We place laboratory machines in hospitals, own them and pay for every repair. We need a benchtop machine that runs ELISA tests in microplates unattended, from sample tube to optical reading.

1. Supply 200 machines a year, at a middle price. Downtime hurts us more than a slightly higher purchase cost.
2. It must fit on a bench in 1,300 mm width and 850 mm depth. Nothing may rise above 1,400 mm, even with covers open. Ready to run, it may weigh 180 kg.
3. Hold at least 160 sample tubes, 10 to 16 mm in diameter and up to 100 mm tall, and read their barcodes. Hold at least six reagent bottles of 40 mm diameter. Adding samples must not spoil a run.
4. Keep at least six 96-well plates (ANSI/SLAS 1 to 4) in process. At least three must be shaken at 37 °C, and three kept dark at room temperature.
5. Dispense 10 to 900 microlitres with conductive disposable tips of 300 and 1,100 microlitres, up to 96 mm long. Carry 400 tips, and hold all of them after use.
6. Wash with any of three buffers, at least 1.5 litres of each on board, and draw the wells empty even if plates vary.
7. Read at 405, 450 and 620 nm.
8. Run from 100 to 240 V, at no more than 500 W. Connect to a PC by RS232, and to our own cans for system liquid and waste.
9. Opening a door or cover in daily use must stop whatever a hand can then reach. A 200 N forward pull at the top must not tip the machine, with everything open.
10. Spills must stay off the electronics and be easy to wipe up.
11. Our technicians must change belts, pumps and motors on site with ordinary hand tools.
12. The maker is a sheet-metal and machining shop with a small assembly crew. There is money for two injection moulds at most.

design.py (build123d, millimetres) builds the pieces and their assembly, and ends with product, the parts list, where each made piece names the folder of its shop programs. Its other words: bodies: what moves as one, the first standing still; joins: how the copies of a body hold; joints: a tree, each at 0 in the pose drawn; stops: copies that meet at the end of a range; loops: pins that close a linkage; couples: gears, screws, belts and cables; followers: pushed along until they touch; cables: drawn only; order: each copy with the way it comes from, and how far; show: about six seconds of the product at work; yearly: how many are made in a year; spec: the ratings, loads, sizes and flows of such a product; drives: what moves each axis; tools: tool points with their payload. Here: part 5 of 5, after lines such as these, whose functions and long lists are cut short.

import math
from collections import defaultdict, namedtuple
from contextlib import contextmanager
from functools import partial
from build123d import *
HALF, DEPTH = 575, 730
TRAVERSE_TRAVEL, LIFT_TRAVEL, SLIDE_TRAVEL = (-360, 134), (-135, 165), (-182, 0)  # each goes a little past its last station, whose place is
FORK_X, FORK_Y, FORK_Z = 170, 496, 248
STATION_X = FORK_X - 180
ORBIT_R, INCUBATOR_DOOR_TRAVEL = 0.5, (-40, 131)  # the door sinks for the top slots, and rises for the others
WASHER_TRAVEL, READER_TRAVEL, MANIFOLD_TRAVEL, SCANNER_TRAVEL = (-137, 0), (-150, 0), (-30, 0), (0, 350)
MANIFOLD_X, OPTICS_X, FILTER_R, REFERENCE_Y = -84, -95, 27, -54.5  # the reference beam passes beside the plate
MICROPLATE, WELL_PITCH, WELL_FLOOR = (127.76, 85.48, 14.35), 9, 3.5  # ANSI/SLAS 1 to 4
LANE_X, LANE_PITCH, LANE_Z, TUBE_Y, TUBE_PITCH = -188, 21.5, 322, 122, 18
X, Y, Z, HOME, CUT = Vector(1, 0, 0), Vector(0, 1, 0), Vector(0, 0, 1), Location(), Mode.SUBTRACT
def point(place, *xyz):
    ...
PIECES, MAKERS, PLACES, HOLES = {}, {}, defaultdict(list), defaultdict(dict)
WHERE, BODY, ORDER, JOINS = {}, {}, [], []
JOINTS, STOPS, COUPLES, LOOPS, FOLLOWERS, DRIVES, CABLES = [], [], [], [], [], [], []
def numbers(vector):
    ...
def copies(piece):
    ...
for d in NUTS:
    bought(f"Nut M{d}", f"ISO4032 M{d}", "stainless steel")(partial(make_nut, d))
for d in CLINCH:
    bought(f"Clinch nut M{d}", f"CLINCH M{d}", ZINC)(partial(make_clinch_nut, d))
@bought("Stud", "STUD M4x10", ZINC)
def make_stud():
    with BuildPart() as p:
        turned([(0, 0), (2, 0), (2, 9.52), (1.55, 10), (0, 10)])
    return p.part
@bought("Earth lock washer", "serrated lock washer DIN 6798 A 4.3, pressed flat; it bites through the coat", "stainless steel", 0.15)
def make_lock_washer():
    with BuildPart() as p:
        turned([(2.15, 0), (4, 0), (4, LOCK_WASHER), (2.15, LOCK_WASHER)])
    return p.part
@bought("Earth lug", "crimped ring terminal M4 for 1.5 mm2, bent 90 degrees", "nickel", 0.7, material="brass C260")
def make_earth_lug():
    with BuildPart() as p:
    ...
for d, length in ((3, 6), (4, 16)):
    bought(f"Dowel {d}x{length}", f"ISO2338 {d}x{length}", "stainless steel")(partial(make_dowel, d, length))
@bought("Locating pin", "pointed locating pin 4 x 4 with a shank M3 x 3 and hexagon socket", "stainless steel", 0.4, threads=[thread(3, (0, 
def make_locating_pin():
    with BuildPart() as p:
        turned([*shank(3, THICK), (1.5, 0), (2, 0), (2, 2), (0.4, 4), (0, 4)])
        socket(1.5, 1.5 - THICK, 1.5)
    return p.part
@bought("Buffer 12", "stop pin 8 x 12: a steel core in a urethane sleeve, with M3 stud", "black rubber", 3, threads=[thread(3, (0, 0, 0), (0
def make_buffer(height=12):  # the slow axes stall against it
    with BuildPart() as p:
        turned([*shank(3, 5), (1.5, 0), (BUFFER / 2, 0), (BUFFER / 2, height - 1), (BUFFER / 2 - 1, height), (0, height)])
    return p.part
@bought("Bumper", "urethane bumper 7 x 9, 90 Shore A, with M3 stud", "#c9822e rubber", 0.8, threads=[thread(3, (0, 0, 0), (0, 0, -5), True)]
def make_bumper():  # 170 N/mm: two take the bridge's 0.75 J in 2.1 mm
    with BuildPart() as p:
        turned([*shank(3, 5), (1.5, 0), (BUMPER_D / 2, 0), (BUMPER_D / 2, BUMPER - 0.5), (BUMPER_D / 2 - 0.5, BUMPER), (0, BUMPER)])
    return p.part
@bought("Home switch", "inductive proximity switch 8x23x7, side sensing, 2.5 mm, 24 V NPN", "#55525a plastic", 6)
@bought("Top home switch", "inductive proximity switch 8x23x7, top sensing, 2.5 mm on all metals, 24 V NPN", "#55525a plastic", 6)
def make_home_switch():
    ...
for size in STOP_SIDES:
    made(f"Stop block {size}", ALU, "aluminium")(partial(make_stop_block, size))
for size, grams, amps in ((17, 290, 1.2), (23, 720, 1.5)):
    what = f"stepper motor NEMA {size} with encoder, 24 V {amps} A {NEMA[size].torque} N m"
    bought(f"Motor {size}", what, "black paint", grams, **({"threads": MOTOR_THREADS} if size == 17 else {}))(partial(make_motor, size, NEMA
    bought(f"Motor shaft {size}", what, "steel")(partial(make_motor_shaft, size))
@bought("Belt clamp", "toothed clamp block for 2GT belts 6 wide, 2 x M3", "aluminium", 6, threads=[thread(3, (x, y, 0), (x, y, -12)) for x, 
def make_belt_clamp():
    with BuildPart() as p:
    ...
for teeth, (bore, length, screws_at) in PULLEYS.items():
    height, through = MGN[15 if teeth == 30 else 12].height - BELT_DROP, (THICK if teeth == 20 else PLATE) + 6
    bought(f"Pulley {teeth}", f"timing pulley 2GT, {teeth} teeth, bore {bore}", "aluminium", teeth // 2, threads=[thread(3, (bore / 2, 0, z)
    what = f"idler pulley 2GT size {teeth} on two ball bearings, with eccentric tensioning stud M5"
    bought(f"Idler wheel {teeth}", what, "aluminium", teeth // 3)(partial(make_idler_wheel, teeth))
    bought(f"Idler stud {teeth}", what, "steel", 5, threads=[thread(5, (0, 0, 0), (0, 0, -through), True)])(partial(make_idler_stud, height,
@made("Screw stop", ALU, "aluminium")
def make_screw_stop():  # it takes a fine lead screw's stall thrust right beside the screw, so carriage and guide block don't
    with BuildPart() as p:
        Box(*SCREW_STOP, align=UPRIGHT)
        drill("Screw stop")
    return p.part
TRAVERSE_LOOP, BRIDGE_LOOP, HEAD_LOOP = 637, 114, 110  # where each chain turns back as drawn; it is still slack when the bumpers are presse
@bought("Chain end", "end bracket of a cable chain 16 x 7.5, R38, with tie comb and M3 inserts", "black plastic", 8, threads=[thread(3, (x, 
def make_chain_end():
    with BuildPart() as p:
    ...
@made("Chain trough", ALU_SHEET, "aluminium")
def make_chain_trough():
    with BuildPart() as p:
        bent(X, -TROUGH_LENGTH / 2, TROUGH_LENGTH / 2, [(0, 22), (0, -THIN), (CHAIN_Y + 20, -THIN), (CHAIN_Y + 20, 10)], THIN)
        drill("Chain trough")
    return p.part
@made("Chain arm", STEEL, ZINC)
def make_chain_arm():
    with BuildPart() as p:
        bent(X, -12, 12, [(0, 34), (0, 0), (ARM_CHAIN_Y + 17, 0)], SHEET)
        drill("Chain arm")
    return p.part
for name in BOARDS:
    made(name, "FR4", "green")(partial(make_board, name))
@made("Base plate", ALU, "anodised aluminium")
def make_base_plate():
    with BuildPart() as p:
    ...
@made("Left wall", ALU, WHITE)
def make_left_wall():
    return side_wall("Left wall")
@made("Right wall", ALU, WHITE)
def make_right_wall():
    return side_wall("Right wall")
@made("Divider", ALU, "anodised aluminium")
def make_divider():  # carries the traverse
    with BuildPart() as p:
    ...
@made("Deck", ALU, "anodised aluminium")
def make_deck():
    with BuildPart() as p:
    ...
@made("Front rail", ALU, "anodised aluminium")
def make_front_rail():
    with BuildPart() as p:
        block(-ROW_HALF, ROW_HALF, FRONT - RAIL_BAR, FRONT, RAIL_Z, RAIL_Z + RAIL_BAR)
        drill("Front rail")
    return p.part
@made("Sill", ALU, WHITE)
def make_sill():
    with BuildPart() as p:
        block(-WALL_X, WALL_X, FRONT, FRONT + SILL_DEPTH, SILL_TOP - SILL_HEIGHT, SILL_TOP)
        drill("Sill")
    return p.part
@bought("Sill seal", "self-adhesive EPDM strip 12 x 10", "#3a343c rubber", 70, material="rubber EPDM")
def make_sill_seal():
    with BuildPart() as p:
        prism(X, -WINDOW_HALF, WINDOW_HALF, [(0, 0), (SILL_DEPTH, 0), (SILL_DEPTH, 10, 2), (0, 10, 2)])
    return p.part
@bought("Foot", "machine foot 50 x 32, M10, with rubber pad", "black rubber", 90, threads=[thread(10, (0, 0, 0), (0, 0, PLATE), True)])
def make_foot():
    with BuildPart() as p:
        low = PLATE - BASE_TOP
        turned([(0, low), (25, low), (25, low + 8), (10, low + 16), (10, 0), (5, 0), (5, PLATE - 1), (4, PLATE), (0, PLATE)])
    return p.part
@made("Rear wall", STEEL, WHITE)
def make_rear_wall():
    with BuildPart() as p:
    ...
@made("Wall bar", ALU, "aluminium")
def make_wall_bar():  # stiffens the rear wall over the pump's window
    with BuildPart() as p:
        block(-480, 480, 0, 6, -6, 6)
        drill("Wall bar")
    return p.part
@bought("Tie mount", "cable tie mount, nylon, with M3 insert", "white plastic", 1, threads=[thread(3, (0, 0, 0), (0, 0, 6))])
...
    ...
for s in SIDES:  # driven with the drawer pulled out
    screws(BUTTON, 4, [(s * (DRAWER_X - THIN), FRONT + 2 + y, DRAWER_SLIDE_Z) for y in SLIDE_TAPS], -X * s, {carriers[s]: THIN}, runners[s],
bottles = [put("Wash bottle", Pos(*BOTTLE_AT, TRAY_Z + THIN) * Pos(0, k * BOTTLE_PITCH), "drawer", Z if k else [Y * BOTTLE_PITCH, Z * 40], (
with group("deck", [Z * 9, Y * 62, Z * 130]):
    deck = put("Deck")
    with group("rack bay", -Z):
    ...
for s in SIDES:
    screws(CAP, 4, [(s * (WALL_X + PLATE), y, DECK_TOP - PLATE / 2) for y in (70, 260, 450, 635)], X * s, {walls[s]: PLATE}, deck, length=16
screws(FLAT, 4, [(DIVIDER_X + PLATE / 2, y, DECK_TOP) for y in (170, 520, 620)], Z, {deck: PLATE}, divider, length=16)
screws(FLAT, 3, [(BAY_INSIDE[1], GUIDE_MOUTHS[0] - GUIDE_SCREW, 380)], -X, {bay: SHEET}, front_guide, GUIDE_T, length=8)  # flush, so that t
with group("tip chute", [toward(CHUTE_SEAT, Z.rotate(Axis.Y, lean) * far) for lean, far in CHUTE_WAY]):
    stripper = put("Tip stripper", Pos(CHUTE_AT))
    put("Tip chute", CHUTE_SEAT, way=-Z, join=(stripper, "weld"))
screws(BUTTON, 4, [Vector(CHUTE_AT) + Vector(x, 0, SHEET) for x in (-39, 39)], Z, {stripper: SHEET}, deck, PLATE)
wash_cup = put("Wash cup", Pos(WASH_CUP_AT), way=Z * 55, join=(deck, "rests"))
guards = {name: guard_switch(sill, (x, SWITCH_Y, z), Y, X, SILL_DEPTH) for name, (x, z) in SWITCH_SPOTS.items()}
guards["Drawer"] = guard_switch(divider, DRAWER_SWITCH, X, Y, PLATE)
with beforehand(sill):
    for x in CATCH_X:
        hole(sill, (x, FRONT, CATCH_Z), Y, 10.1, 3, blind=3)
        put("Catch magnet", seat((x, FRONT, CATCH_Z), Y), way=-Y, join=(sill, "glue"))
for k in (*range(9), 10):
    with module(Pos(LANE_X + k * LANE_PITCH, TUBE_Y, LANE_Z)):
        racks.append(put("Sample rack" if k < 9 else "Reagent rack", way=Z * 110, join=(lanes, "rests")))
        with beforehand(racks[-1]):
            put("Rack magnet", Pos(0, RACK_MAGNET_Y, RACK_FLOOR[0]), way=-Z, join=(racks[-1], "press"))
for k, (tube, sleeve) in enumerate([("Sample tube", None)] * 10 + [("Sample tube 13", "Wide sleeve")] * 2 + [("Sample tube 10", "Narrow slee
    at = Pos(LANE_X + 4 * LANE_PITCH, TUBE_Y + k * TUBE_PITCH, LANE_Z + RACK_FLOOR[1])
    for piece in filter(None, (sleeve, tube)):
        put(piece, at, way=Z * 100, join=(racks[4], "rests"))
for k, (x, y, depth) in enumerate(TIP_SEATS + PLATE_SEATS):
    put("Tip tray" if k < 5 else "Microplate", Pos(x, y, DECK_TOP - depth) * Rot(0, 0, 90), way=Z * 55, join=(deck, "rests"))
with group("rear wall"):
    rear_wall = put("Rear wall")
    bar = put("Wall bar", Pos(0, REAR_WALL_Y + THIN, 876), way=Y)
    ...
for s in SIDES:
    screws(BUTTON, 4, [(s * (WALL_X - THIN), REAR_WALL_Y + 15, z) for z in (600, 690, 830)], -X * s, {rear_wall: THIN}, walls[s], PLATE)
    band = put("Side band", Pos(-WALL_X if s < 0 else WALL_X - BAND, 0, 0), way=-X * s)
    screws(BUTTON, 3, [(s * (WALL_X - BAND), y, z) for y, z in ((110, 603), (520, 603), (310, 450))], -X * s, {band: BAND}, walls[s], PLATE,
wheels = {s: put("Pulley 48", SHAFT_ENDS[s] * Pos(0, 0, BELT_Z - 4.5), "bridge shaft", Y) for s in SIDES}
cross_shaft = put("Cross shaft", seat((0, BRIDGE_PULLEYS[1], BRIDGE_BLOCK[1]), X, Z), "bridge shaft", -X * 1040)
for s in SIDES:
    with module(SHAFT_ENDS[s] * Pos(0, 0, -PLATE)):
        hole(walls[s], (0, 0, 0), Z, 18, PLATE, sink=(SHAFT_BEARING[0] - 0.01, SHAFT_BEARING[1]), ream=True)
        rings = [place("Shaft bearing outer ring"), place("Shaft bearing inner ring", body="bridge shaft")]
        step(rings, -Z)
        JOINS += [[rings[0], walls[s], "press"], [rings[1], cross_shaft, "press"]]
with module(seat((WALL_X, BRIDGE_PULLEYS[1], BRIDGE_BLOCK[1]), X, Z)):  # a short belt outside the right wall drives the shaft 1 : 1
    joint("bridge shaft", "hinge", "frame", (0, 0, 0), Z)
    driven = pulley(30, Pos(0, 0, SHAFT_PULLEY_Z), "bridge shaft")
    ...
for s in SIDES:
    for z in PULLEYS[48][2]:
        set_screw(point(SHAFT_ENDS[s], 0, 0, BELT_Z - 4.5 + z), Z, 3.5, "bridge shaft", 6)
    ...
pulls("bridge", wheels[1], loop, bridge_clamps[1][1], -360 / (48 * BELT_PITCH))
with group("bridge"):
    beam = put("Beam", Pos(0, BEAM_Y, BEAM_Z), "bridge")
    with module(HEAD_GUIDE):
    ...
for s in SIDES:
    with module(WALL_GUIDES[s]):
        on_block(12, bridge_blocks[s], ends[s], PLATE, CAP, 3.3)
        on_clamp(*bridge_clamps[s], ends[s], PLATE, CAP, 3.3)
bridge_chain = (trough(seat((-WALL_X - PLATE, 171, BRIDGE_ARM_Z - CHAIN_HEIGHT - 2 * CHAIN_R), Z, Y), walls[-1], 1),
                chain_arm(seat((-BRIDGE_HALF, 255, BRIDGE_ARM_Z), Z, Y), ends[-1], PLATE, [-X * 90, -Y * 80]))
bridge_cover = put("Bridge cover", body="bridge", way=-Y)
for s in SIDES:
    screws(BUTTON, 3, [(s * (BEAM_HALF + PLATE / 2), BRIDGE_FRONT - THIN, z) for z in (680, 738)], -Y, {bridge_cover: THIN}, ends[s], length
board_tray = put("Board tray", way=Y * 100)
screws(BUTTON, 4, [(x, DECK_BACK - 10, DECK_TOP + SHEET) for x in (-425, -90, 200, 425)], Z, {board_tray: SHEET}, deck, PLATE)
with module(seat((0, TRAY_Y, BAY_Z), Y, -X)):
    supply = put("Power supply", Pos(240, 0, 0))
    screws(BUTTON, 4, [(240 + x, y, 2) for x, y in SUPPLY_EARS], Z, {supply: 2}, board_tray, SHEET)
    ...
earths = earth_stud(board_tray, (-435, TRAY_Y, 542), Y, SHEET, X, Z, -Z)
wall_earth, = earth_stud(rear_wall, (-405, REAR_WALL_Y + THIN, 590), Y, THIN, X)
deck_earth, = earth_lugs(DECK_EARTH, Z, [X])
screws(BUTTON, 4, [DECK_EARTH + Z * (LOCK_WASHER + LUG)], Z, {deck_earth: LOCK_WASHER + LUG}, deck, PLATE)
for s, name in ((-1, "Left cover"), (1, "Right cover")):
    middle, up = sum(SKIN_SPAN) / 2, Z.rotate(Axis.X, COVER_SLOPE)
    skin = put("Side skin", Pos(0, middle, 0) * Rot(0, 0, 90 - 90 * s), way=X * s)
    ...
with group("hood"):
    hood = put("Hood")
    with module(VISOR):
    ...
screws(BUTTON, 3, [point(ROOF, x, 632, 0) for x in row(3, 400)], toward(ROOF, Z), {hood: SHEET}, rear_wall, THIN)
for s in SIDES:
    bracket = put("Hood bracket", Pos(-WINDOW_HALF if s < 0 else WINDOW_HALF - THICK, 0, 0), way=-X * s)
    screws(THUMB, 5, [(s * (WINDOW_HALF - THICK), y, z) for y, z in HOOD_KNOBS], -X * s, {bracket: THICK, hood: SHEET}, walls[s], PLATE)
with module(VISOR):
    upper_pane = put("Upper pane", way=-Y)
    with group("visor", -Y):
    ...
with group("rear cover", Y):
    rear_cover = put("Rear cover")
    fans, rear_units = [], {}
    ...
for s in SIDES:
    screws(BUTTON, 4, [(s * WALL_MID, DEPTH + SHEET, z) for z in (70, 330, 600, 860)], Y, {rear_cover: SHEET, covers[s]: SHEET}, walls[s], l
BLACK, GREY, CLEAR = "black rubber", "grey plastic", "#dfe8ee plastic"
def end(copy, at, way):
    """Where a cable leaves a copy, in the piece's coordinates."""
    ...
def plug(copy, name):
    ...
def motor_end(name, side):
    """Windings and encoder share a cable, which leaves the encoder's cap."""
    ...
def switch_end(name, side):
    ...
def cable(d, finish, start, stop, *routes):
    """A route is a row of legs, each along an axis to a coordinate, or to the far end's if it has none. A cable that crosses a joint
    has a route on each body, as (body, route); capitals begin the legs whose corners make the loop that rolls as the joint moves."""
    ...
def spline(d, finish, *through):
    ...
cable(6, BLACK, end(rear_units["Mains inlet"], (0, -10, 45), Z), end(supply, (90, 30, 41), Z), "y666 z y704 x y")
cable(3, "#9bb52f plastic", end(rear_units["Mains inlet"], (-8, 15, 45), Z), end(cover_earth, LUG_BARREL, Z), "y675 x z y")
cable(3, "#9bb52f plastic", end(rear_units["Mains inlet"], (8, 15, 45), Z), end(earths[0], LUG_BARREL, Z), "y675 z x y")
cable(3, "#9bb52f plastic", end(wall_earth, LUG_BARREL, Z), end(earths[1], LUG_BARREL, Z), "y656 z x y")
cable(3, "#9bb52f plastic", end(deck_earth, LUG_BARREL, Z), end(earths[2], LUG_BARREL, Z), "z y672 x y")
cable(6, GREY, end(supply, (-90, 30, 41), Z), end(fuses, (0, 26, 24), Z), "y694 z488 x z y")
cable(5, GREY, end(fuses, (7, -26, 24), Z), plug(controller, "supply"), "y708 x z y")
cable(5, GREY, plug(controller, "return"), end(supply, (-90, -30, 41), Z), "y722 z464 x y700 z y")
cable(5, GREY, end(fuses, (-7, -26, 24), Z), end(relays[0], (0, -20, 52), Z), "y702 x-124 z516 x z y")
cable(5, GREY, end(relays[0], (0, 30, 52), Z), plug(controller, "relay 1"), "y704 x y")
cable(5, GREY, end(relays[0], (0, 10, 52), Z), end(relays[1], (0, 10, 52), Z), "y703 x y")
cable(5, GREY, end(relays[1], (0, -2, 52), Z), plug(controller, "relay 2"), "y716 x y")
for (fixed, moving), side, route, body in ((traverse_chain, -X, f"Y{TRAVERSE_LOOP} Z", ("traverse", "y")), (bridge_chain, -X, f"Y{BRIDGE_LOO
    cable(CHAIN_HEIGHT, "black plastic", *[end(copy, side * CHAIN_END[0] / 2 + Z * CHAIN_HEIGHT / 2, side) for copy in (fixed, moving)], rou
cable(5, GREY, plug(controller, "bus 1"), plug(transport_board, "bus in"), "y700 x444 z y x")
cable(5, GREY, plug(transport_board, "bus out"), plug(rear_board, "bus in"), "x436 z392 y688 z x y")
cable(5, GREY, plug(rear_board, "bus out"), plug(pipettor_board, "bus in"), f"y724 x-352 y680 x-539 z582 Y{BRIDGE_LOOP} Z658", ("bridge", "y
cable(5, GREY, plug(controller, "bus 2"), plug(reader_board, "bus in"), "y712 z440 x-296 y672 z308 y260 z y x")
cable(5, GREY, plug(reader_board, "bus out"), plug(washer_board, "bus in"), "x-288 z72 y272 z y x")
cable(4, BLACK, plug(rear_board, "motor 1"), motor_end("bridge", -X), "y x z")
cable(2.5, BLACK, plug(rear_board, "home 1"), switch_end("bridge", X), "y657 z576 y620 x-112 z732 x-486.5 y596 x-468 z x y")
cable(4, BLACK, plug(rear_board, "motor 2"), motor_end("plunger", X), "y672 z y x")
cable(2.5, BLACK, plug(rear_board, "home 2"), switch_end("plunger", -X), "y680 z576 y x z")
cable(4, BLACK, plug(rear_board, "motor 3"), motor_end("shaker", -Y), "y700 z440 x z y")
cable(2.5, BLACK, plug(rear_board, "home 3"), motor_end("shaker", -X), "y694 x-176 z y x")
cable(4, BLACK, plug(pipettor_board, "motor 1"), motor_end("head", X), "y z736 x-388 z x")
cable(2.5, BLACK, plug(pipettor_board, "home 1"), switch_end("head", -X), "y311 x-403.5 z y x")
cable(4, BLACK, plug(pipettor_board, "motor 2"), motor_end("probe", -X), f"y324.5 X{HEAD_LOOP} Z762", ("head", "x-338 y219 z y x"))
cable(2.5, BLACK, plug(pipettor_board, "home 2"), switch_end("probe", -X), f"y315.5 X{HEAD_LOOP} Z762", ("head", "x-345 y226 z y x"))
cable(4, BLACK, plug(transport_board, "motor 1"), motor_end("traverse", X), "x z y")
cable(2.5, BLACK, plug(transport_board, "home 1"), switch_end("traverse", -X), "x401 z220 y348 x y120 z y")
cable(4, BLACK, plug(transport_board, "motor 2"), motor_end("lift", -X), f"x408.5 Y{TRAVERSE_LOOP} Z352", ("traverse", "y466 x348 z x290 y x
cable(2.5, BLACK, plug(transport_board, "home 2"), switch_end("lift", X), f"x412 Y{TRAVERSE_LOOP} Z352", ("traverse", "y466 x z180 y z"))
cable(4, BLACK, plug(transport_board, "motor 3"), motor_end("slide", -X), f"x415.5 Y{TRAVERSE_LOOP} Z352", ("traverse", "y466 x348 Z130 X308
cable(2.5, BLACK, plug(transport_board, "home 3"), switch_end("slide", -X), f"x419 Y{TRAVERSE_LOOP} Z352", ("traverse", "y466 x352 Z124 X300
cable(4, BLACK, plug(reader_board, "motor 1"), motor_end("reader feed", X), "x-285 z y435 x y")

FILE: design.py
cable(2.5, BLACK, plug(reader_board, "home 1"), switch_end("reader feed", -X), "x-281 y432 x-150 y x-82 z168 x")
cable(4, BLACK, plug(reader_board, "motor 2"), motor_end("filter wheel", -X), "x-285 z108 y432 z44 x y z")
cable(4, BLACK, plug(reader_board, "motor 3"), motor_end("incubator door", -Y), "x-285 y435 x-200 z y559 x y")
cable(2.5, BLACK, plug(reader_board, "home 3"), switch_end("incubator door", -X), "x-281 y432 x-195 z46 y555 x168 y z110 x z")
cable(4, BLACK, plug(washer_board, "motor 1"), motor_end("washer feed", -X), "x-285 y44 x y76 z y")
cable(2.5, BLACK, plug(washer_board, "home 1"), switch_end("washer feed", X), "x-281 y44 z100 x-16 y z x")
cable(4, BLACK, plug(washer_board, "motor 2"), motor_end("washer lift", -X), "x-296 y44 z x-162 y x")
cable(2.5, BLACK, plug(washer_board, "home 2"), switch_end("washer lift", -X), "x-300 y z164 x z")
cable(4, BLACK, plug(washer_board, "motor 3"), motor_end("scanner", X), "x-300 y252 z x y")
cable(2.5, BLACK, plug(washer_board, "home 3"), switch_end("scanner", -X), "x-281 y244 z x-344 y x")
cable(2.5, BLACK, plug(controller, "scanner"), plug(washer_board, "feed 3"), "y704 z304 x-288 y248 z y x")  # the scanner's motor gets its 24 V from the rack door's relay

# Sensors, lamps and loads
cable(3, GREY, plug(pipettor_board, "aux"), plug(level_board, "link"), f"y320 z686 X{HEAD_LOOP} Z762", ("head", "x-338 y z x"))
cable(3, GREY, plug(rear_board, "aux"), plug(lane_board, "link"), "y672 z442 x z284 y z")
cable(3, GREY, plug(reader_board, "aux"), plug(detector, "link"), "x-288 y432 x-242 y382 z y x")
cable(3, GREY, plug(washer_board, "aux"), end(scanner, (-17, 0, 11), -X), "x-282 y46 z150 x100 y72 z287 y51 z313 X-400 Z411", ("scanner", "x y28 z y"))
cable(3, BLACK, plug(reader_board, "load"), end(lamp, (0, 0, 36), Z), "x-282 y432 x-150 y400 x26 y z x")
cable(3, BLACK, plug(rear_board, "load"), end(valve, (0, -12, 26), Z), "y676 z496 y x50 z872 x z")
spline(4, BLACK, end(ferrule, (0, 0, 12), Z), end(fibre_head, (0, 0, -22), Z))
cable(3, GREY, plug(controller, "heater 1"), end(heaters[0], (-70, 0, 4), -X), "y684 x-104 z y x")
cable(3, GREY, plug(controller, "heater 2"), end(heaters[1], (-70, 0, 4), -X), "y680 x-108 z y x")
cable(3, GREY, plug(controller, "heater 3"), end(heaters[2], (-70, 0, 4), -X), "y676 x-112 z y x")
cable(3, GREY, plug(controller, "heater 4"), end(heaters[3], (-70, 0, 4), -X), "y672 x-104 z y x")
cable(2.5, BLACK, plug(controller, "fan 1"), end(fans[0], (25, -40, 12), -Y), "y680 x y z")
cable(2.5, BLACK, plug(controller, "fan 2"), end(fans[1], (25, -40, 12), -Y), "y657 z576 x y z")
cable(3, GREY, plug(controller, "serial"), end(serial_socket, (0, 0, 14), Z), "y684 x z y")
cable(3, GREY, plug(controller, "cans"), end(rear_units["Level socket"], (0, 0, 25), Z), "y688 z300 x z y")
cable(2.5, BLACK, plug(controller, "rack door"), end(guards["Rack door"], (5, 0, 14), X), "y676 z416 x84.5 y z x")
cable(2.5, BLACK, plug(controller, "guards"), end(guards["Visor"], (5, 0, 17), X), "y680 z416 x87.5 y z x")
cable(2.5, BLACK, end(guards["Visor"], (5, 0, 10), X), end(guards["Plate door"], (0, -5, 10), -Y), "x z")
cable(2.5, BLACK, end(guards["Plate door"], (5, 0, 14), X), end(guards["Drawer"], (5, 0, 14), X), "x260 z332 y34 x y68 z y")
cable(2.5, BLACK, plug(reader_board, "home 2"), motor_end("filter wheel", -Y), "x-281 z52 x-264 y432 x z y")
cable(3, GREY, plug(controller, "left lamps"), plug(lamp_boards[-1], "link"), "y668 x12 z416 x y40 z y")
cable(3, GREY, plug(controller, "right lamps"), plug(lamp_boards[1], "link"), "y658 z500 x128 z436 x y680 z416 y34 z y")
cable(3, BLACK, plug(controller, "wash pump"), end(fluidics["Wash pump"], (0, -36, 28), -Y), "y696 x-130 z44 x-288 y144 z x y")
cable(3, BLACK, plug(controller, "vacuum pump"), end(fluidics["Vacuum pump"], (0, -36, 28), -Y), "y692 x-134 z48 x-288 y274 z x y")
cable(3, BLACK, plug(controller, "waste pump"), end(fluidics["Waste pump"], (0, -36, 28), -Y), "y664 z296 y554 x-210 z x y")
cable(3, BLACK, plug(controller, "valves"), end(fluidics["Valve block"], (0, 39, 15), Y), "y689 x-138 z x y")
cable(2.5, BLACK, plug(controller, "leak"), end(leak_sensor, (-30, 0, 1.5), -X), "y668 z300 x-250 y z x")

cable(3, BLACK, plug(controller, "trap"), end(fluidics["Vacuum trap"], (35, 0, 140), X), "y664 z292 x-200 y z x")
cable(3, BLACK, plug(controller, "bottles"), end(bottles[3], (0, 22, BOTTLE_CAP - 7), Y), "y664 z416 x-464 y315 z346 Y590 Z288", ("drawer", "y400 z x y"))
for a, b in zip(bottles, bottles[1:]):
    cable(3, BLACK, end(a, (0, 22, BOTTLE_CAP - 7), Y), end(b, (0, -22, BOTTLE_CAP - 7), -Y), "y")

# Wash buffer, waste and system liquid
cable(4, CLEAR, end(fluidics["Valve block"], (-23, -28.5, 13), -X), end(bottles[0], (0, 0, BOTTLE_PORT), Z), "x-436 z300 x-380 z372 y304 z346 Y590 Z288", ("drawer", "y x z"))
cable(4, CLEAR, end(fluidics["Valve block"], (-23, -9.5, 13), -X), end(bottles[1], (0, 0, BOTTLE_PORT), Z), "x-436 z300 x-390 z372 y304 z346 Y590 Z288", ("drawer", "y x z"))
cable(4, CLEAR, end(fluidics["Valve block"], (-23, 9.5, 13), -X), end(bottles[2], (0, 0, BOTTLE_PORT), Z), "x-454 z372 y304 z346 Y590 Z288", ("drawer", "y x z"))
cable(4, CLEAR, end(fluidics["Valve block"], (-23, 28.5, 13), -X), end(bottles[3], (0, 0, BOTTLE_PORT), Z), "x-446 z300 x z372 y304 z346 Y590 Z288", ("drawer", "y z"))
cable(4, CLEAR, end(fluidics["Valve block"], (23, 0, 13), X), end(fluidics["Wash pump"], (-9, 23, 66), Z), "x z240 y z")
cable(4, CLEAR, end(fluidics["Wash pump"], (9, 23, 66), Z), end(coupling, (-14, 0, 44), -X), "z x-64 y x")
cable(4, CLEAR, end(coupling, (-14, 0, 80), -X), end(barbs[1], (0, 0, 11), Z), "x-60 y220 x-130 Z304 X", ("washer lift", "z y"))
cable(4, CLEAR, end(fluidics["Vacuum trap"], (0, -18, 158), Z), end(barbs[0], (0, 0, 11), Z), "z224 x-136 y208 Z306 X", ("washer lift", "z y"))
cable(4, CLEAR, end(fluidics["Vacuum trap"], (0, 0, 158), Z), end(fluidics["Vacuum pump"], (-9, 23, 66), Z), "z211 x-296 y z150 x z")
cable(4, CLEAR, end(fluidics["Vacuum trap"], (0, 18, 158), Z), end(fluidics["Waste pump"], (-9, 23, 66), Z), "z211 y x z")
cable(4, CLEAR, end(fluidics["Waste pump"], (9, 23, 66), Z), end(rear_units["Liquid ports"], (13, 0, 25), Z), "z y652 x y")
cable(3, CLEAR, end(rear_units["Liquid ports"], (-13, 0, 25), Z), end(valve, (21, PUMP_AXIS_Y, 16), X), "y685 z296 y720 x9 z600 y z x")
cable(8, CLEAR, end(wash_cup, (0, 0, -46), -Z), end(rear_units["Drain port"], (0, 0, 25), Z), "z320 y180 z200 y660 z y")
cable(8, CLEAR, end(spill_tray, (*SPILL_DRAIN, -18), -Z), end(rear_units["Spill port"], (0, 0, 25), Z), "z y")

# The probe's 1/16 inch tube arches through the hood and runs down inside the rack; the cone's seal grips it over its flange. The level lead hangs in a loop.
spline(TUBE_D, CLEAR, end(valve, (0, PUMP_AXIS_Y - 15, 16), -Y), ("frame", (-22, 595, 846), -Y), ("frame", (140, 490, 840), (1, -1, 0)), ("frame", (130, 370, 850), (-1, -1, 0.3)),
       *[end(tube_guide, (x, 0, GUIDE_RISE + GUIDE_R), -X) for x in (GUIDE_R + GUIDE_RUN, GUIDE_R)], end(tube_guide, (0, 0, GUIDE_RISE), -Z), end(tube_end, (0, 0, TUBE_END), -Z))
spline(1.5, "#4a78c8 plastic", plug(level_board, "probe"), ("head", (-333, 243, 678), -Z), ("head", (-318, 226, 657), X), ("head", (-285, 226, 657), X), ("head", (-250, 230, 630), (1, 0, -2)),
       ("head", (-215, 236, 530), -Z), ("head", (-234, 242, 488), -X), end(tag, (15, 0, 0), (-1, 0, 1)))


if __name__ == "__main__":
    assembly = Compound(children=[
        *copies("Base plate"),  # Base plate
        *copies("Foot"),  # Foot
        *copies("Dowel 4x16"),  # Dowel 4x16
        *copies("Divider"),  # Divider
        *copies("Cap screw M4x16"),  # Cap screw M4x16
        *copies("Motor 23"),  # Motor 23
        *copies("Motor shaft 23"),  # Motor shaft 23
        *copies("Cap screw M4x12"),  # Cap screw M4x12
        *copies("Pulley 30"),  # Pulley 30
        *copies("Set screw M3x4"),  # Set screw M3x4
        *copies("Idler stud 30"),  # Idler stud 30
        *copies("Idler wheel 30"),  # Idler wheel 30
        *copies("Nut M5"),  # Nut M5
        *copies("Traverse belt"),  # Traverse belt
        *copies("Belt clamp"),  # Belt clamp
        *copies("Traverse rail"),  # Traverse rail
        *copies("Traverse block"),  # Traverse block
        *copies("Cap screw M3x12"),  # Cap screw M3x12
        *copies("Stop block 15"),  # Stop block 15
        *copies("Countersunk screw M4x20"),  # Countersunk screw M4x20
        *copies("Bumper"),  # Bumper
        *copies("Home switch"),  # Home switch
        *copies("Cap screw M3x10"),  # Cap screw M3x10
        *copies("Spacer 5"),  # Spacer 5
        *copies("Drive board"),  # Drive board
        *copies("Button screw M3x12"),  # Button screw M3x12
        *copies("Mast"),  # Mast
        *copies("Lift rail"),  # Lift rail
        *copies("Lift block"),  # Lift block
        *copies("Cap screw M3x8"),  # Cap screw M3x8
        *copies("Buffer 12"),  # Buffer 12
        *copies("Screw motor 4"),  # Screw motor 4
        *copies("Lead screw 4"),  # Lead screw 4
        *copies("Lead nut 4"),  # Lead nut 4
        *copies("Button screw M3x8"),  # Button screw M3x8
        *copies("Lift bracket"),  # Lift bracket
        *copies("Lift rib"),  # Lift rib
        *copies("Button screw M4x20"),  # Button screw M4x20
        *copies("Lift table"),  # Lift table
        *copies("Button screw M4x12"),  # Button screw M4x12
        *copies("Button screw M3x6"),  # Button screw M3x6
        *copies("Motor 17"),  # Motor 17
        *copies("Motor shaft 17"),  # Motor shaft 17
        *copies("Pulley 20"),  # Pulley 20
        *copies("Idler stud 20"),  # Idler stud 20
        *copies("Idler wheel 20"),  # Idler wheel 20
        *copies("Slide belt"),  # Slide belt
        *copies("Slide rail"),  # Slide rail
        *copies("Slide block"),  # Slide block
        *copies("Fork"),  # Fork
        *copies("Button screw M3x10"),  # Button screw M3x10
        *copies("Locating pin"),  # Locating pin
        *copies("Chain trough"),  # Chain trough
        *copies("Chain end"),  # Chain end
        *copies("Chain arm"),  # Chain arm
        *copies("Spacer 3"),  # Spacer 3
        *copies("Clinch nut M3"),  # Clinch nut M3
        *copies("Plate frame"),  # Plate frame
        *copies("Microplate"),  # Microplate
        *copies("Shaker rail"),  # Shaker rail
        *copies("Shaker block"),  # Shaker block
        *copies("Cross plate"),  # Cross plate
        *copies("Shaker table"),  # Shaker table
        *copies("Bearing outer ring"),  # Bearing outer ring
        *copies("Bearing inner ring"),  # Bearing inner ring
        *copies("Shaker bracket"),  # Shaker bracket
        *copies("Eccentric"),  # Eccentric
        *copies("Button screw M4x10"),  # Button screw M4x10
        *copies("Incubator stand"),  # Incubator stand
        *copies("Incubator slot"),  # Incubator slot
        *copies("Dowel 3x6"),  # Dowel 3x6
        *copies("Heater"),  # Heater
        *copies("Slot lid"),  # Slot lid
        *copies("Slot pad"),  # Slot pad
        *copies("Back insulation"),  # Back insulation
        *copies("Insulation"),  # Insulation
        *copies("Spacer 4"),  # Spacer 4
        *copies("Grommet"),  # Grommet
        *copies("Dark stand"),  # Dark stand
        *copies("Reader bed"),  # Reader bed
        *copies("Wheel bracket"),  # Wheel bracket
        *copies("Filter wheel"),  # Filter wheel
        *copies("Filter"),  # Filter
        *copies("Fibre ferrule"),  # Fibre ferrule
        *copies("Button screw M4x8"),  # Button screw M4x8
        *copies("Clinch nut M4"),  # Clinch nut M4
        *copies("Lamp bracket"),  # Lamp bracket
        *copies("Lamp"),  # Lamp
        *copies("Reader belt"),  # Reader belt
        *copies("Reader rail"),  # Reader rail
        *copies("Reader block"),  # Reader block
        *copies("Cradle"),  # Cradle
        *copies("Board roof"),  # Board roof
        *copies("Optics yoke"),  # Optics yoke
        *copies("Ball lens"),  # Ball lens
        *copies("Detector board"),  # Detector board
        *copies("Fibre head"),  # Fibre head
        *copies("Reader grommet"),  # Reader grommet
        *copies("Hood post"),  # Hood post
        *copies("Reader hood"),  # Reader hood
        *copies("Reader flap"),  # Reader flap
        *copies("Shoulder screw"),  # Shoulder screw
        *copies("Nut M3"),  # Nut M3
        *copies("Door column"),  # Door column
        *copies("Door guide"),  # Door guide
        *copies("Countersunk screw M3x10"),  # Countersunk screw M3x10
        *copies("Door rail"),  # Door rail
        *copies("Door block"),  # Door block
        *copies("Screw motor 8"),  # Screw motor 8
        *copies("Lead screw 8"),  # Lead screw 8
        *copies("Lead nut 8"),  # Lead nut 8
        *copies("Door carriage"),  # Door carriage
        *copies("Incubator door"),  # Incubator door
        *copies("Door pin"),  # Door pin
        *copies("Washer bed"),  # Washer bed
        *copies("Screw motor 2"),  # Screw motor 2
        *copies("Lead screw 2"),  # Lead screw 2
        *copies("Lead nut 2"),  # Lead nut 2
        *copies("Countersunk screw M3x8"),  # Countersunk screw M3x8
        *copies("Manifold rail"),  # Manifold rail
        *copies("Manifold block"),  # Manifold block
        *copies("Cap screw M3x6"),  # Cap screw M3x6
        *copies("Spill tray"),  # Spill tray
        *copies("Leak sensor"),  # Leak sensor
        *copies("Washer belt"),  # Washer belt
        *copies("Washer rail"),  # Washer rail
        *copies("Washer block"),  # Washer block
        *copies("Prime trough"),  # Prime trough
        *copies("Button screw M3x20"),  # Button screw M3x20
        *copies("Manifold arm"),  # Manifold arm
        *copies("Float screw"),  # Float screw
        *copies("Screw stop"),  # Screw stop
        *copies("Countersunk screw M4x12"),  # Countersunk screw M4x12
        *copies("Jack screw"),  # Jack screw
        *copies("Manifold"),  # Manifold
        *copies("Port plug"),  # Port plug
        *copies("Hose barb"),  # Hose barb
        *copies("Suction needle"),  # Suction needle
        *copies("Filling needle"),  # Filling needle
        *copies("Thumb screw M4x16"),  # Thumb screw M4x16
        *copies("Tube coupling"),  # Tube coupling
        *copies("Nut M6"),  # Nut M6
        *copies("Wash pump"),  # Wash pump
        *copies("Vacuum pump"),  # Vacuum pump
        *copies("Vacuum trap"),  # Vacuum trap
        *copies("Waste pump"),  # Waste pump
        *copies("Valve block"),  # Valve block
        *copies("Left wall"),  # Left wall
        *copies("Right wall"),  # Right wall
        *copies("Front rail"),  # Front rail
        *copies("Cap screw M4x25"),  # Cap screw M4x25
        *copies("Scanner bed"),  # Scanner bed
        *copies("Scanner belt"),  # Scanner belt
        *copies("Scanner rail"),  # Scanner rail
        *copies("Scanner block"),  # Scanner block
        *copies("Scanner carriage"),  # Scanner carriage
        *copies("Scanner"),  # Scanner
        *copies("Sill"),  # Sill
        *copies("Sill seal"),  # Sill seal
        *copies("Spacer 25"),  # Spacer 25
        *copies("Left lamp board"),  # Left lamp board
        *copies("Button screw M3x30"),  # Button screw M3x30
        *copies("Right lamp board"),  # Right lamp board
        *copies("Door hinge arm"),  # Door hinge arm
        *copies("Door hinge shoe"),  # Door hinge shoe
        *copies("Rack door"),  # Rack door
        *copies("Guard actuator"),  # Guard actuator
        *copies("Plate door"),  # Plate door
        *copies("Handle"),  # Handle
        *copies("Left panel"),  # Left panel
        *copies("Grey light pipe"),  # Grey light pipe
        *copies("Push-on clip 4"),  # Push-on clip 4
        *copies("Trim"),  # Trim
        *copies("Right panel"),  # Right panel
        *copies("Name plate"),  # Name plate
        *copies("Green light pipe"),  # Green light pipe
        *copies("Push-on clip 8"),  # Push-on clip 8
        *copies("Drawer channel"),  # Drawer channel
        *copies("Drawer runner"),  # Drawer runner
        *copies("Drawer front"),  # Drawer front
        *copies("Bottle tray"),  # Bottle tray
        *copies("Drawer arm"),  # Drawer arm
        *copies("Base window"),  # Base window
        *copies("Waste holder"),  # Waste holder
        *copies("Holder floor"),  # Holder floor
        *copies("Holder cap"),  # Holder cap
        *copies("Tip scoop"),  # Tip scoop
        *copies("Stud"),  # Stud
        *copies("Nut M4"),  # Nut M4
        *copies("Wash bottle"),  # Wash bottle
        *copies("Deck"),  # Deck
        *copies("Bay tray"),  # Bay tray
        *copies("Bay lip"),  # Bay lip
        *copies("Bay back"),  # Bay back
        *copies("Weld stud"),  # Weld stud
        *copies("Spacer 2"),  # Spacer 2
        *copies("Lane board"),  # Lane board
        *copies("Lane plate"),  # Lane plate
        *copies("Lane foot"),  # Lane foot
        *copies("Rack magnet"),  # Rack magnet
        *copies("Countersunk screw M4x16"),  # Countersunk screw M4x16
        *copies("Tip stripper"),  # Tip stripper
        *copies("Tip chute"),  # Tip chute
        *copies("Wash cup"),  # Wash cup
        *copies("Guard switch"),  # Guard switch
        *copies("Catch magnet"),  # Catch magnet
        *copies("Sample rack"),  # Sample rack
        *copies("Reagent rack"),  # Reagent rack
        *copies("Sample tube"),  # Sample tube
        *copies("Wide sleeve"),  # Wide sleeve
        *copies("Sample tube 13"),  # Sample tube 13
        *copies("Narrow sleeve"),  # Narrow sleeve
        *copies("Sample tube 10"),  # Sample tube 10
        *copies("Tip tray"),  # Tip tray
        *copies("Rear wall"),  # Rear wall
        *copies("Wall bar"),  # Wall bar
        *copies("Tie mount"),  # Tie mount
        *copies("Pump plate"),  # Pump plate
        *copies("Plunger rail"),  # Plunger rail
        *copies("Plunger block"),  # Plunger block
        *copies("Plunger carriage"),  # Plunger carriage
        *copies("Syringe valve"),  # Syringe valve
        *copies("Syringe plunger"),  # Syringe plunger
        *copies("Syringe barrel"),  # Syringe barrel
        *copies("Rear band"),  # Rear band
        *copies("Button screw M3x5"),  # Button screw M3x5
        *copies("Access plate"),  # Access plate
        *copies("White thumb screw M4x5"),  # White thumb screw M4x5
        *copies("Side band"),  # Side band
        *copies("Pulley 48"),  # Pulley 48
        *copies("Cross shaft"),  # Cross shaft
        *copies("Shaft bearing outer ring"),  # Shaft bearing outer ring
        *copies("Shaft bearing inner ring"),  # Shaft bearing inner ring
        *copies("Shaft belt"),  # Shaft belt
        *copies("Set screw M3x6"),  # Set screw M3x6
        *copies("Bridge rail"),  # Bridge rail
        *copies("Bridge block"),  # Bridge block
        *copies("Stop block 12"),  # Stop block 12
        *copies("Top home switch"),  # Top home switch
        *copies("Cap screw M3x16"),  # Cap screw M3x16
        *copies("Idler stud 48"),  # Idler stud 48
        *copies("Idler wheel 48"),  # Idler wheel 48
        *copies("Bridge belt"),  # Bridge belt
        *copies("Beam"),  # Beam
        *copies("Head rail"),  # Head rail
        *copies("Head block"),  # Head block
        *copies("Spacer 8"),  # Spacer 8
        *copies("Head belt"),  # Head belt
        *copies("Head housing"),  # Head housing
        *copies("Cap screw M3x25"),  # Cap screw M3x25
        *copies("Level board"),  # Level board
        *copies("Rack bush"),  # Rack bush
        *copies("Head arm"),  # Head arm
        *copies("Probe rack"),  # Probe rack
        *copies("Spring plunger"),  # Spring plunger
        *copies("Rack collar"),  # Rack collar
        *copies("Tube guide"),  # Tube guide
        *copies("Set screw M3x3"),  # Set screw M3x3
        *copies("Probe body"),  # Probe body
        *copies("Tube end"),  # Tube end
        *copies("Cone seal"),  # Cone seal
        *copies("Probe tag"),  # Probe tag
        *copies("Tip cone"),  # Tip cone
        *copies("Pinion"),  # Pinion
        *copies("Left bridge end"),  # Left bridge end
        *copies("Right bridge end"),  # Right bridge end
        *copies("Bridge cover"),  # Bridge cover
        *copies("Board tray"),  # Board tray
        *copies("Power supply"),  # Power supply
        *copies("Button screw M4x6"),  # Button screw M4x6
        *copies("Safety relay"),  # Safety relay
        *copies("Fuse block"),  # Fuse block
        *copies("Controller board"),  # Controller board
        *copies("Earth lock washer"),  # Earth lock washer
        *copies("Earth lug"),  # Earth lug
        *copies("Side skin"),  # Side skin
        *copies("Left cover"),  # Left cover
        *copies("Right cover"),  # Right cover
        *copies("Hood"),  # Hood
        *copies("Upper hinge bar"),  # Upper hinge bar
        *copies("Bar bracket"),  # Bar bracket
        *copies("Hood bracket"),  # Hood bracket
        *copies("Thumb screw M5x12"),  # Thumb screw M5x12
        *copies("Upper pane"),  # Upper pane
        *copies("Lower hinge bar"),  # Lower hinge bar
        *copies("Visor"),  # Visor
        *copies("Fixed hinge leaf"),  # Fixed hinge leaf
        *copies("Moving hinge leaf"),  # Moving hinge leaf
        *copies("Blackened countersunk screw M4x16"),  # Blackened countersunk screw M4x16
        *copies("Visor strike"),  # Visor strike
        *copies("Grip"),  # Grip
        *copies("Insert"),  # Insert
        *copies("Guard magnet"),  # Guard magnet
        *copies("Blackened countersunk screw M4x20"),  # Blackened countersunk screw M4x20
        *copies("Rear cover"),  # Rear cover
        *copies("Fan"),  # Fan
        *copies("Mains inlet"),  # Mains inlet
        *copies("Level socket"),  # Level socket
        *copies("Drain port"),  # Drain port
        *copies("Spill port"),  # Spill port
        *copies("Liquid ports"),  # Liquid ports
        *copies("Serial socket"),  # Serial socket
        *copies("Jack post"),  # Jack post
    ])

TIP = point(WHERE[cone], 0, 0, -CONE_LENGTH)
AT_TUBE = {"head": LANE_X + 4 * LANE_PITCH - TIP.X, "bridge": TUBE_Y + 2 * TUBE_PITCH - TIP.Y}
PIPETTING_Y = 340
AT_WELL = {"head": FORK_X + WELL_PITCH / 2 - TIP.X, "bridge": PIPETTING_Y + WELL_PITCH / 2 - TIP.Y}
AT_FLOOR = CRADLE_TOP + FRAME_FLOOR + WELL_FLOOR - (MANIFOLD_TOP - JACK_GAP + SUCTION["end"])
SHOW = [
    ({**AT_TUBE, "scanner": SCANNER_TRAVEL[1], "traverse": PIPETTING_Y - FORK_Y, "washer feed": MANIFOLD_X + WELL_PITCH / 2, "filter wheel": 120, "shaker": 1440}, 0.9),
    ({"probe": -130, "lift": LIFT_TRAVEL[1], "washer lift": AT_FLOOR, "reader feed": READER_TRAVEL[0]}, 0.7),
    ({"plunger": -28}, 0.3),
    ({"probe": 0, "washer lift": 0}, 0.5),
    ({**AT_WELL, "washer feed": 0, "reader feed": 0, "scanner": 0}, 0.7),
    ({"probe": -92}, 0.4),
    ({"plunger": 0}, 0.3),
    ({"probe": 0}, 0.4),
    ({"head": 0, "bridge": 0, "lift": TOP_SLOT_LIFT, "traverse": 0, "incubator door": INCUBATOR_DOOR_TRAVEL[0]}, 0.9),
    ({"slide": STATION_X - FORK_X}, 0.9),
]

product = {
    "name": "Automated multiplate ELISA processor",
    "yearly": 200,
    "pieces": {name: PIECES[name] for name in PLACES},
    "bodies": {body: [copy for copy in BODY if BODY[copy] == body] for body in dict.fromkeys(BODY.values())},
    "joins": JOINS,
    "joints": JOINTS,
    "stops": STOPS,
    "couples": COUPLES,
    "loops": LOOPS,
    "followers": FOLLOWERS,
    "drives": DRIVES,
    "tools": [{"on": cone, "at": numbers(TIP), "payload_kg": 0.01}, {"on": fork, "at": [FORK_X, FORK_Y, FORK_Z], "payload_kg": 0.4}],
    # Rails
    #   230 V, 2.2 A: inlet with switch, fuses and filter, to the power supply; board tray, rear wall, rear cover and deck each have an earth wire.
    #   24 V, 18 A from the power supply, through two fuses of 10 A, of which
    #     8.5 A go to the controller, which has a fuse for each thin lead: four heaters (1.25 A each), wash, vacuum and waste pump and four wash valves,
    #     each switched by a MOSFET; two fans; the guard loops; the leak sensor; and the steady 24 V of each bus (1.5 A), which no guard cuts.
    #     10 A go to the motors, and come back by the controller's return plug and a wire of their own to the supply's minus.
    #     Relay 1 feeds both buses; its coil (42 mA) hangs on the switches of visor, plate door and drawer in series.
    #     Relay 2, behind it, feeds bus 1 and the scanner's driver, and hangs on the rack door's switch, so pipettor, plate transport and the scanner's motor are dead while racks are loaded and scanned.
    #     A drive board's third driver has a 24 V plug of its own: on the washer board the scanner's lead from bus 1's supply goes there, behind a 1 A fuse on the controller, as it is thin; on the others a bridge joins it to the board's bus.
    #     Behind each relay a MOSFET on the controller ramps the bus up (3 A), and is the second way to cut it; each relay's break contact is read back.
    #   5 V, 1 A and 3.3 V, 0.8 A are made from the steady 24 V on the controller and on each drive board, for logic, encoders, lamps, scanner, level, lane and detector board,
    #     so every axis keeps its position, while a guard is open.
    # Each drive board has three TMC2226 (2 A) for motors of 1.2 and 1.5 A; a motor's cable carries its encoder too, each slide has a home switch,
    # and filter wheel and shaker home on their encoder's index (the shaker's on the rear board's third home input).
    #   Bus 1: transport board (traverse, lift, slide), rear board (bridge, plunger, shaker, syringe valve, lane board), then pipettor board (head, probe, level board).
    #   Bus 2: reader board (feed, filter wheel, incubator door, lamp, detector), then washer board (feed, lift, scanner and its axis).
    # The controller reads the heaters' NTCs, the level switches of bottles, trap and both cans, the washer's leak sensor and the guard loops, and talks to the PC by RS232.
    # No axis has a brake: screws and the motors' detent hold the lifts and the plunger, and a spring plunger holds the probe.
    "cables": CABLES,
    "order": ORDER,
    "show": [{"move": move, "seconds": seconds} for move, seconds in SHOW],
    "spec": {"size": [2 * HALF, None, None], "grams": 130000, "volts": 230, "watts": 500, "hot": dict.fromkeys(heaters, 55)},
}
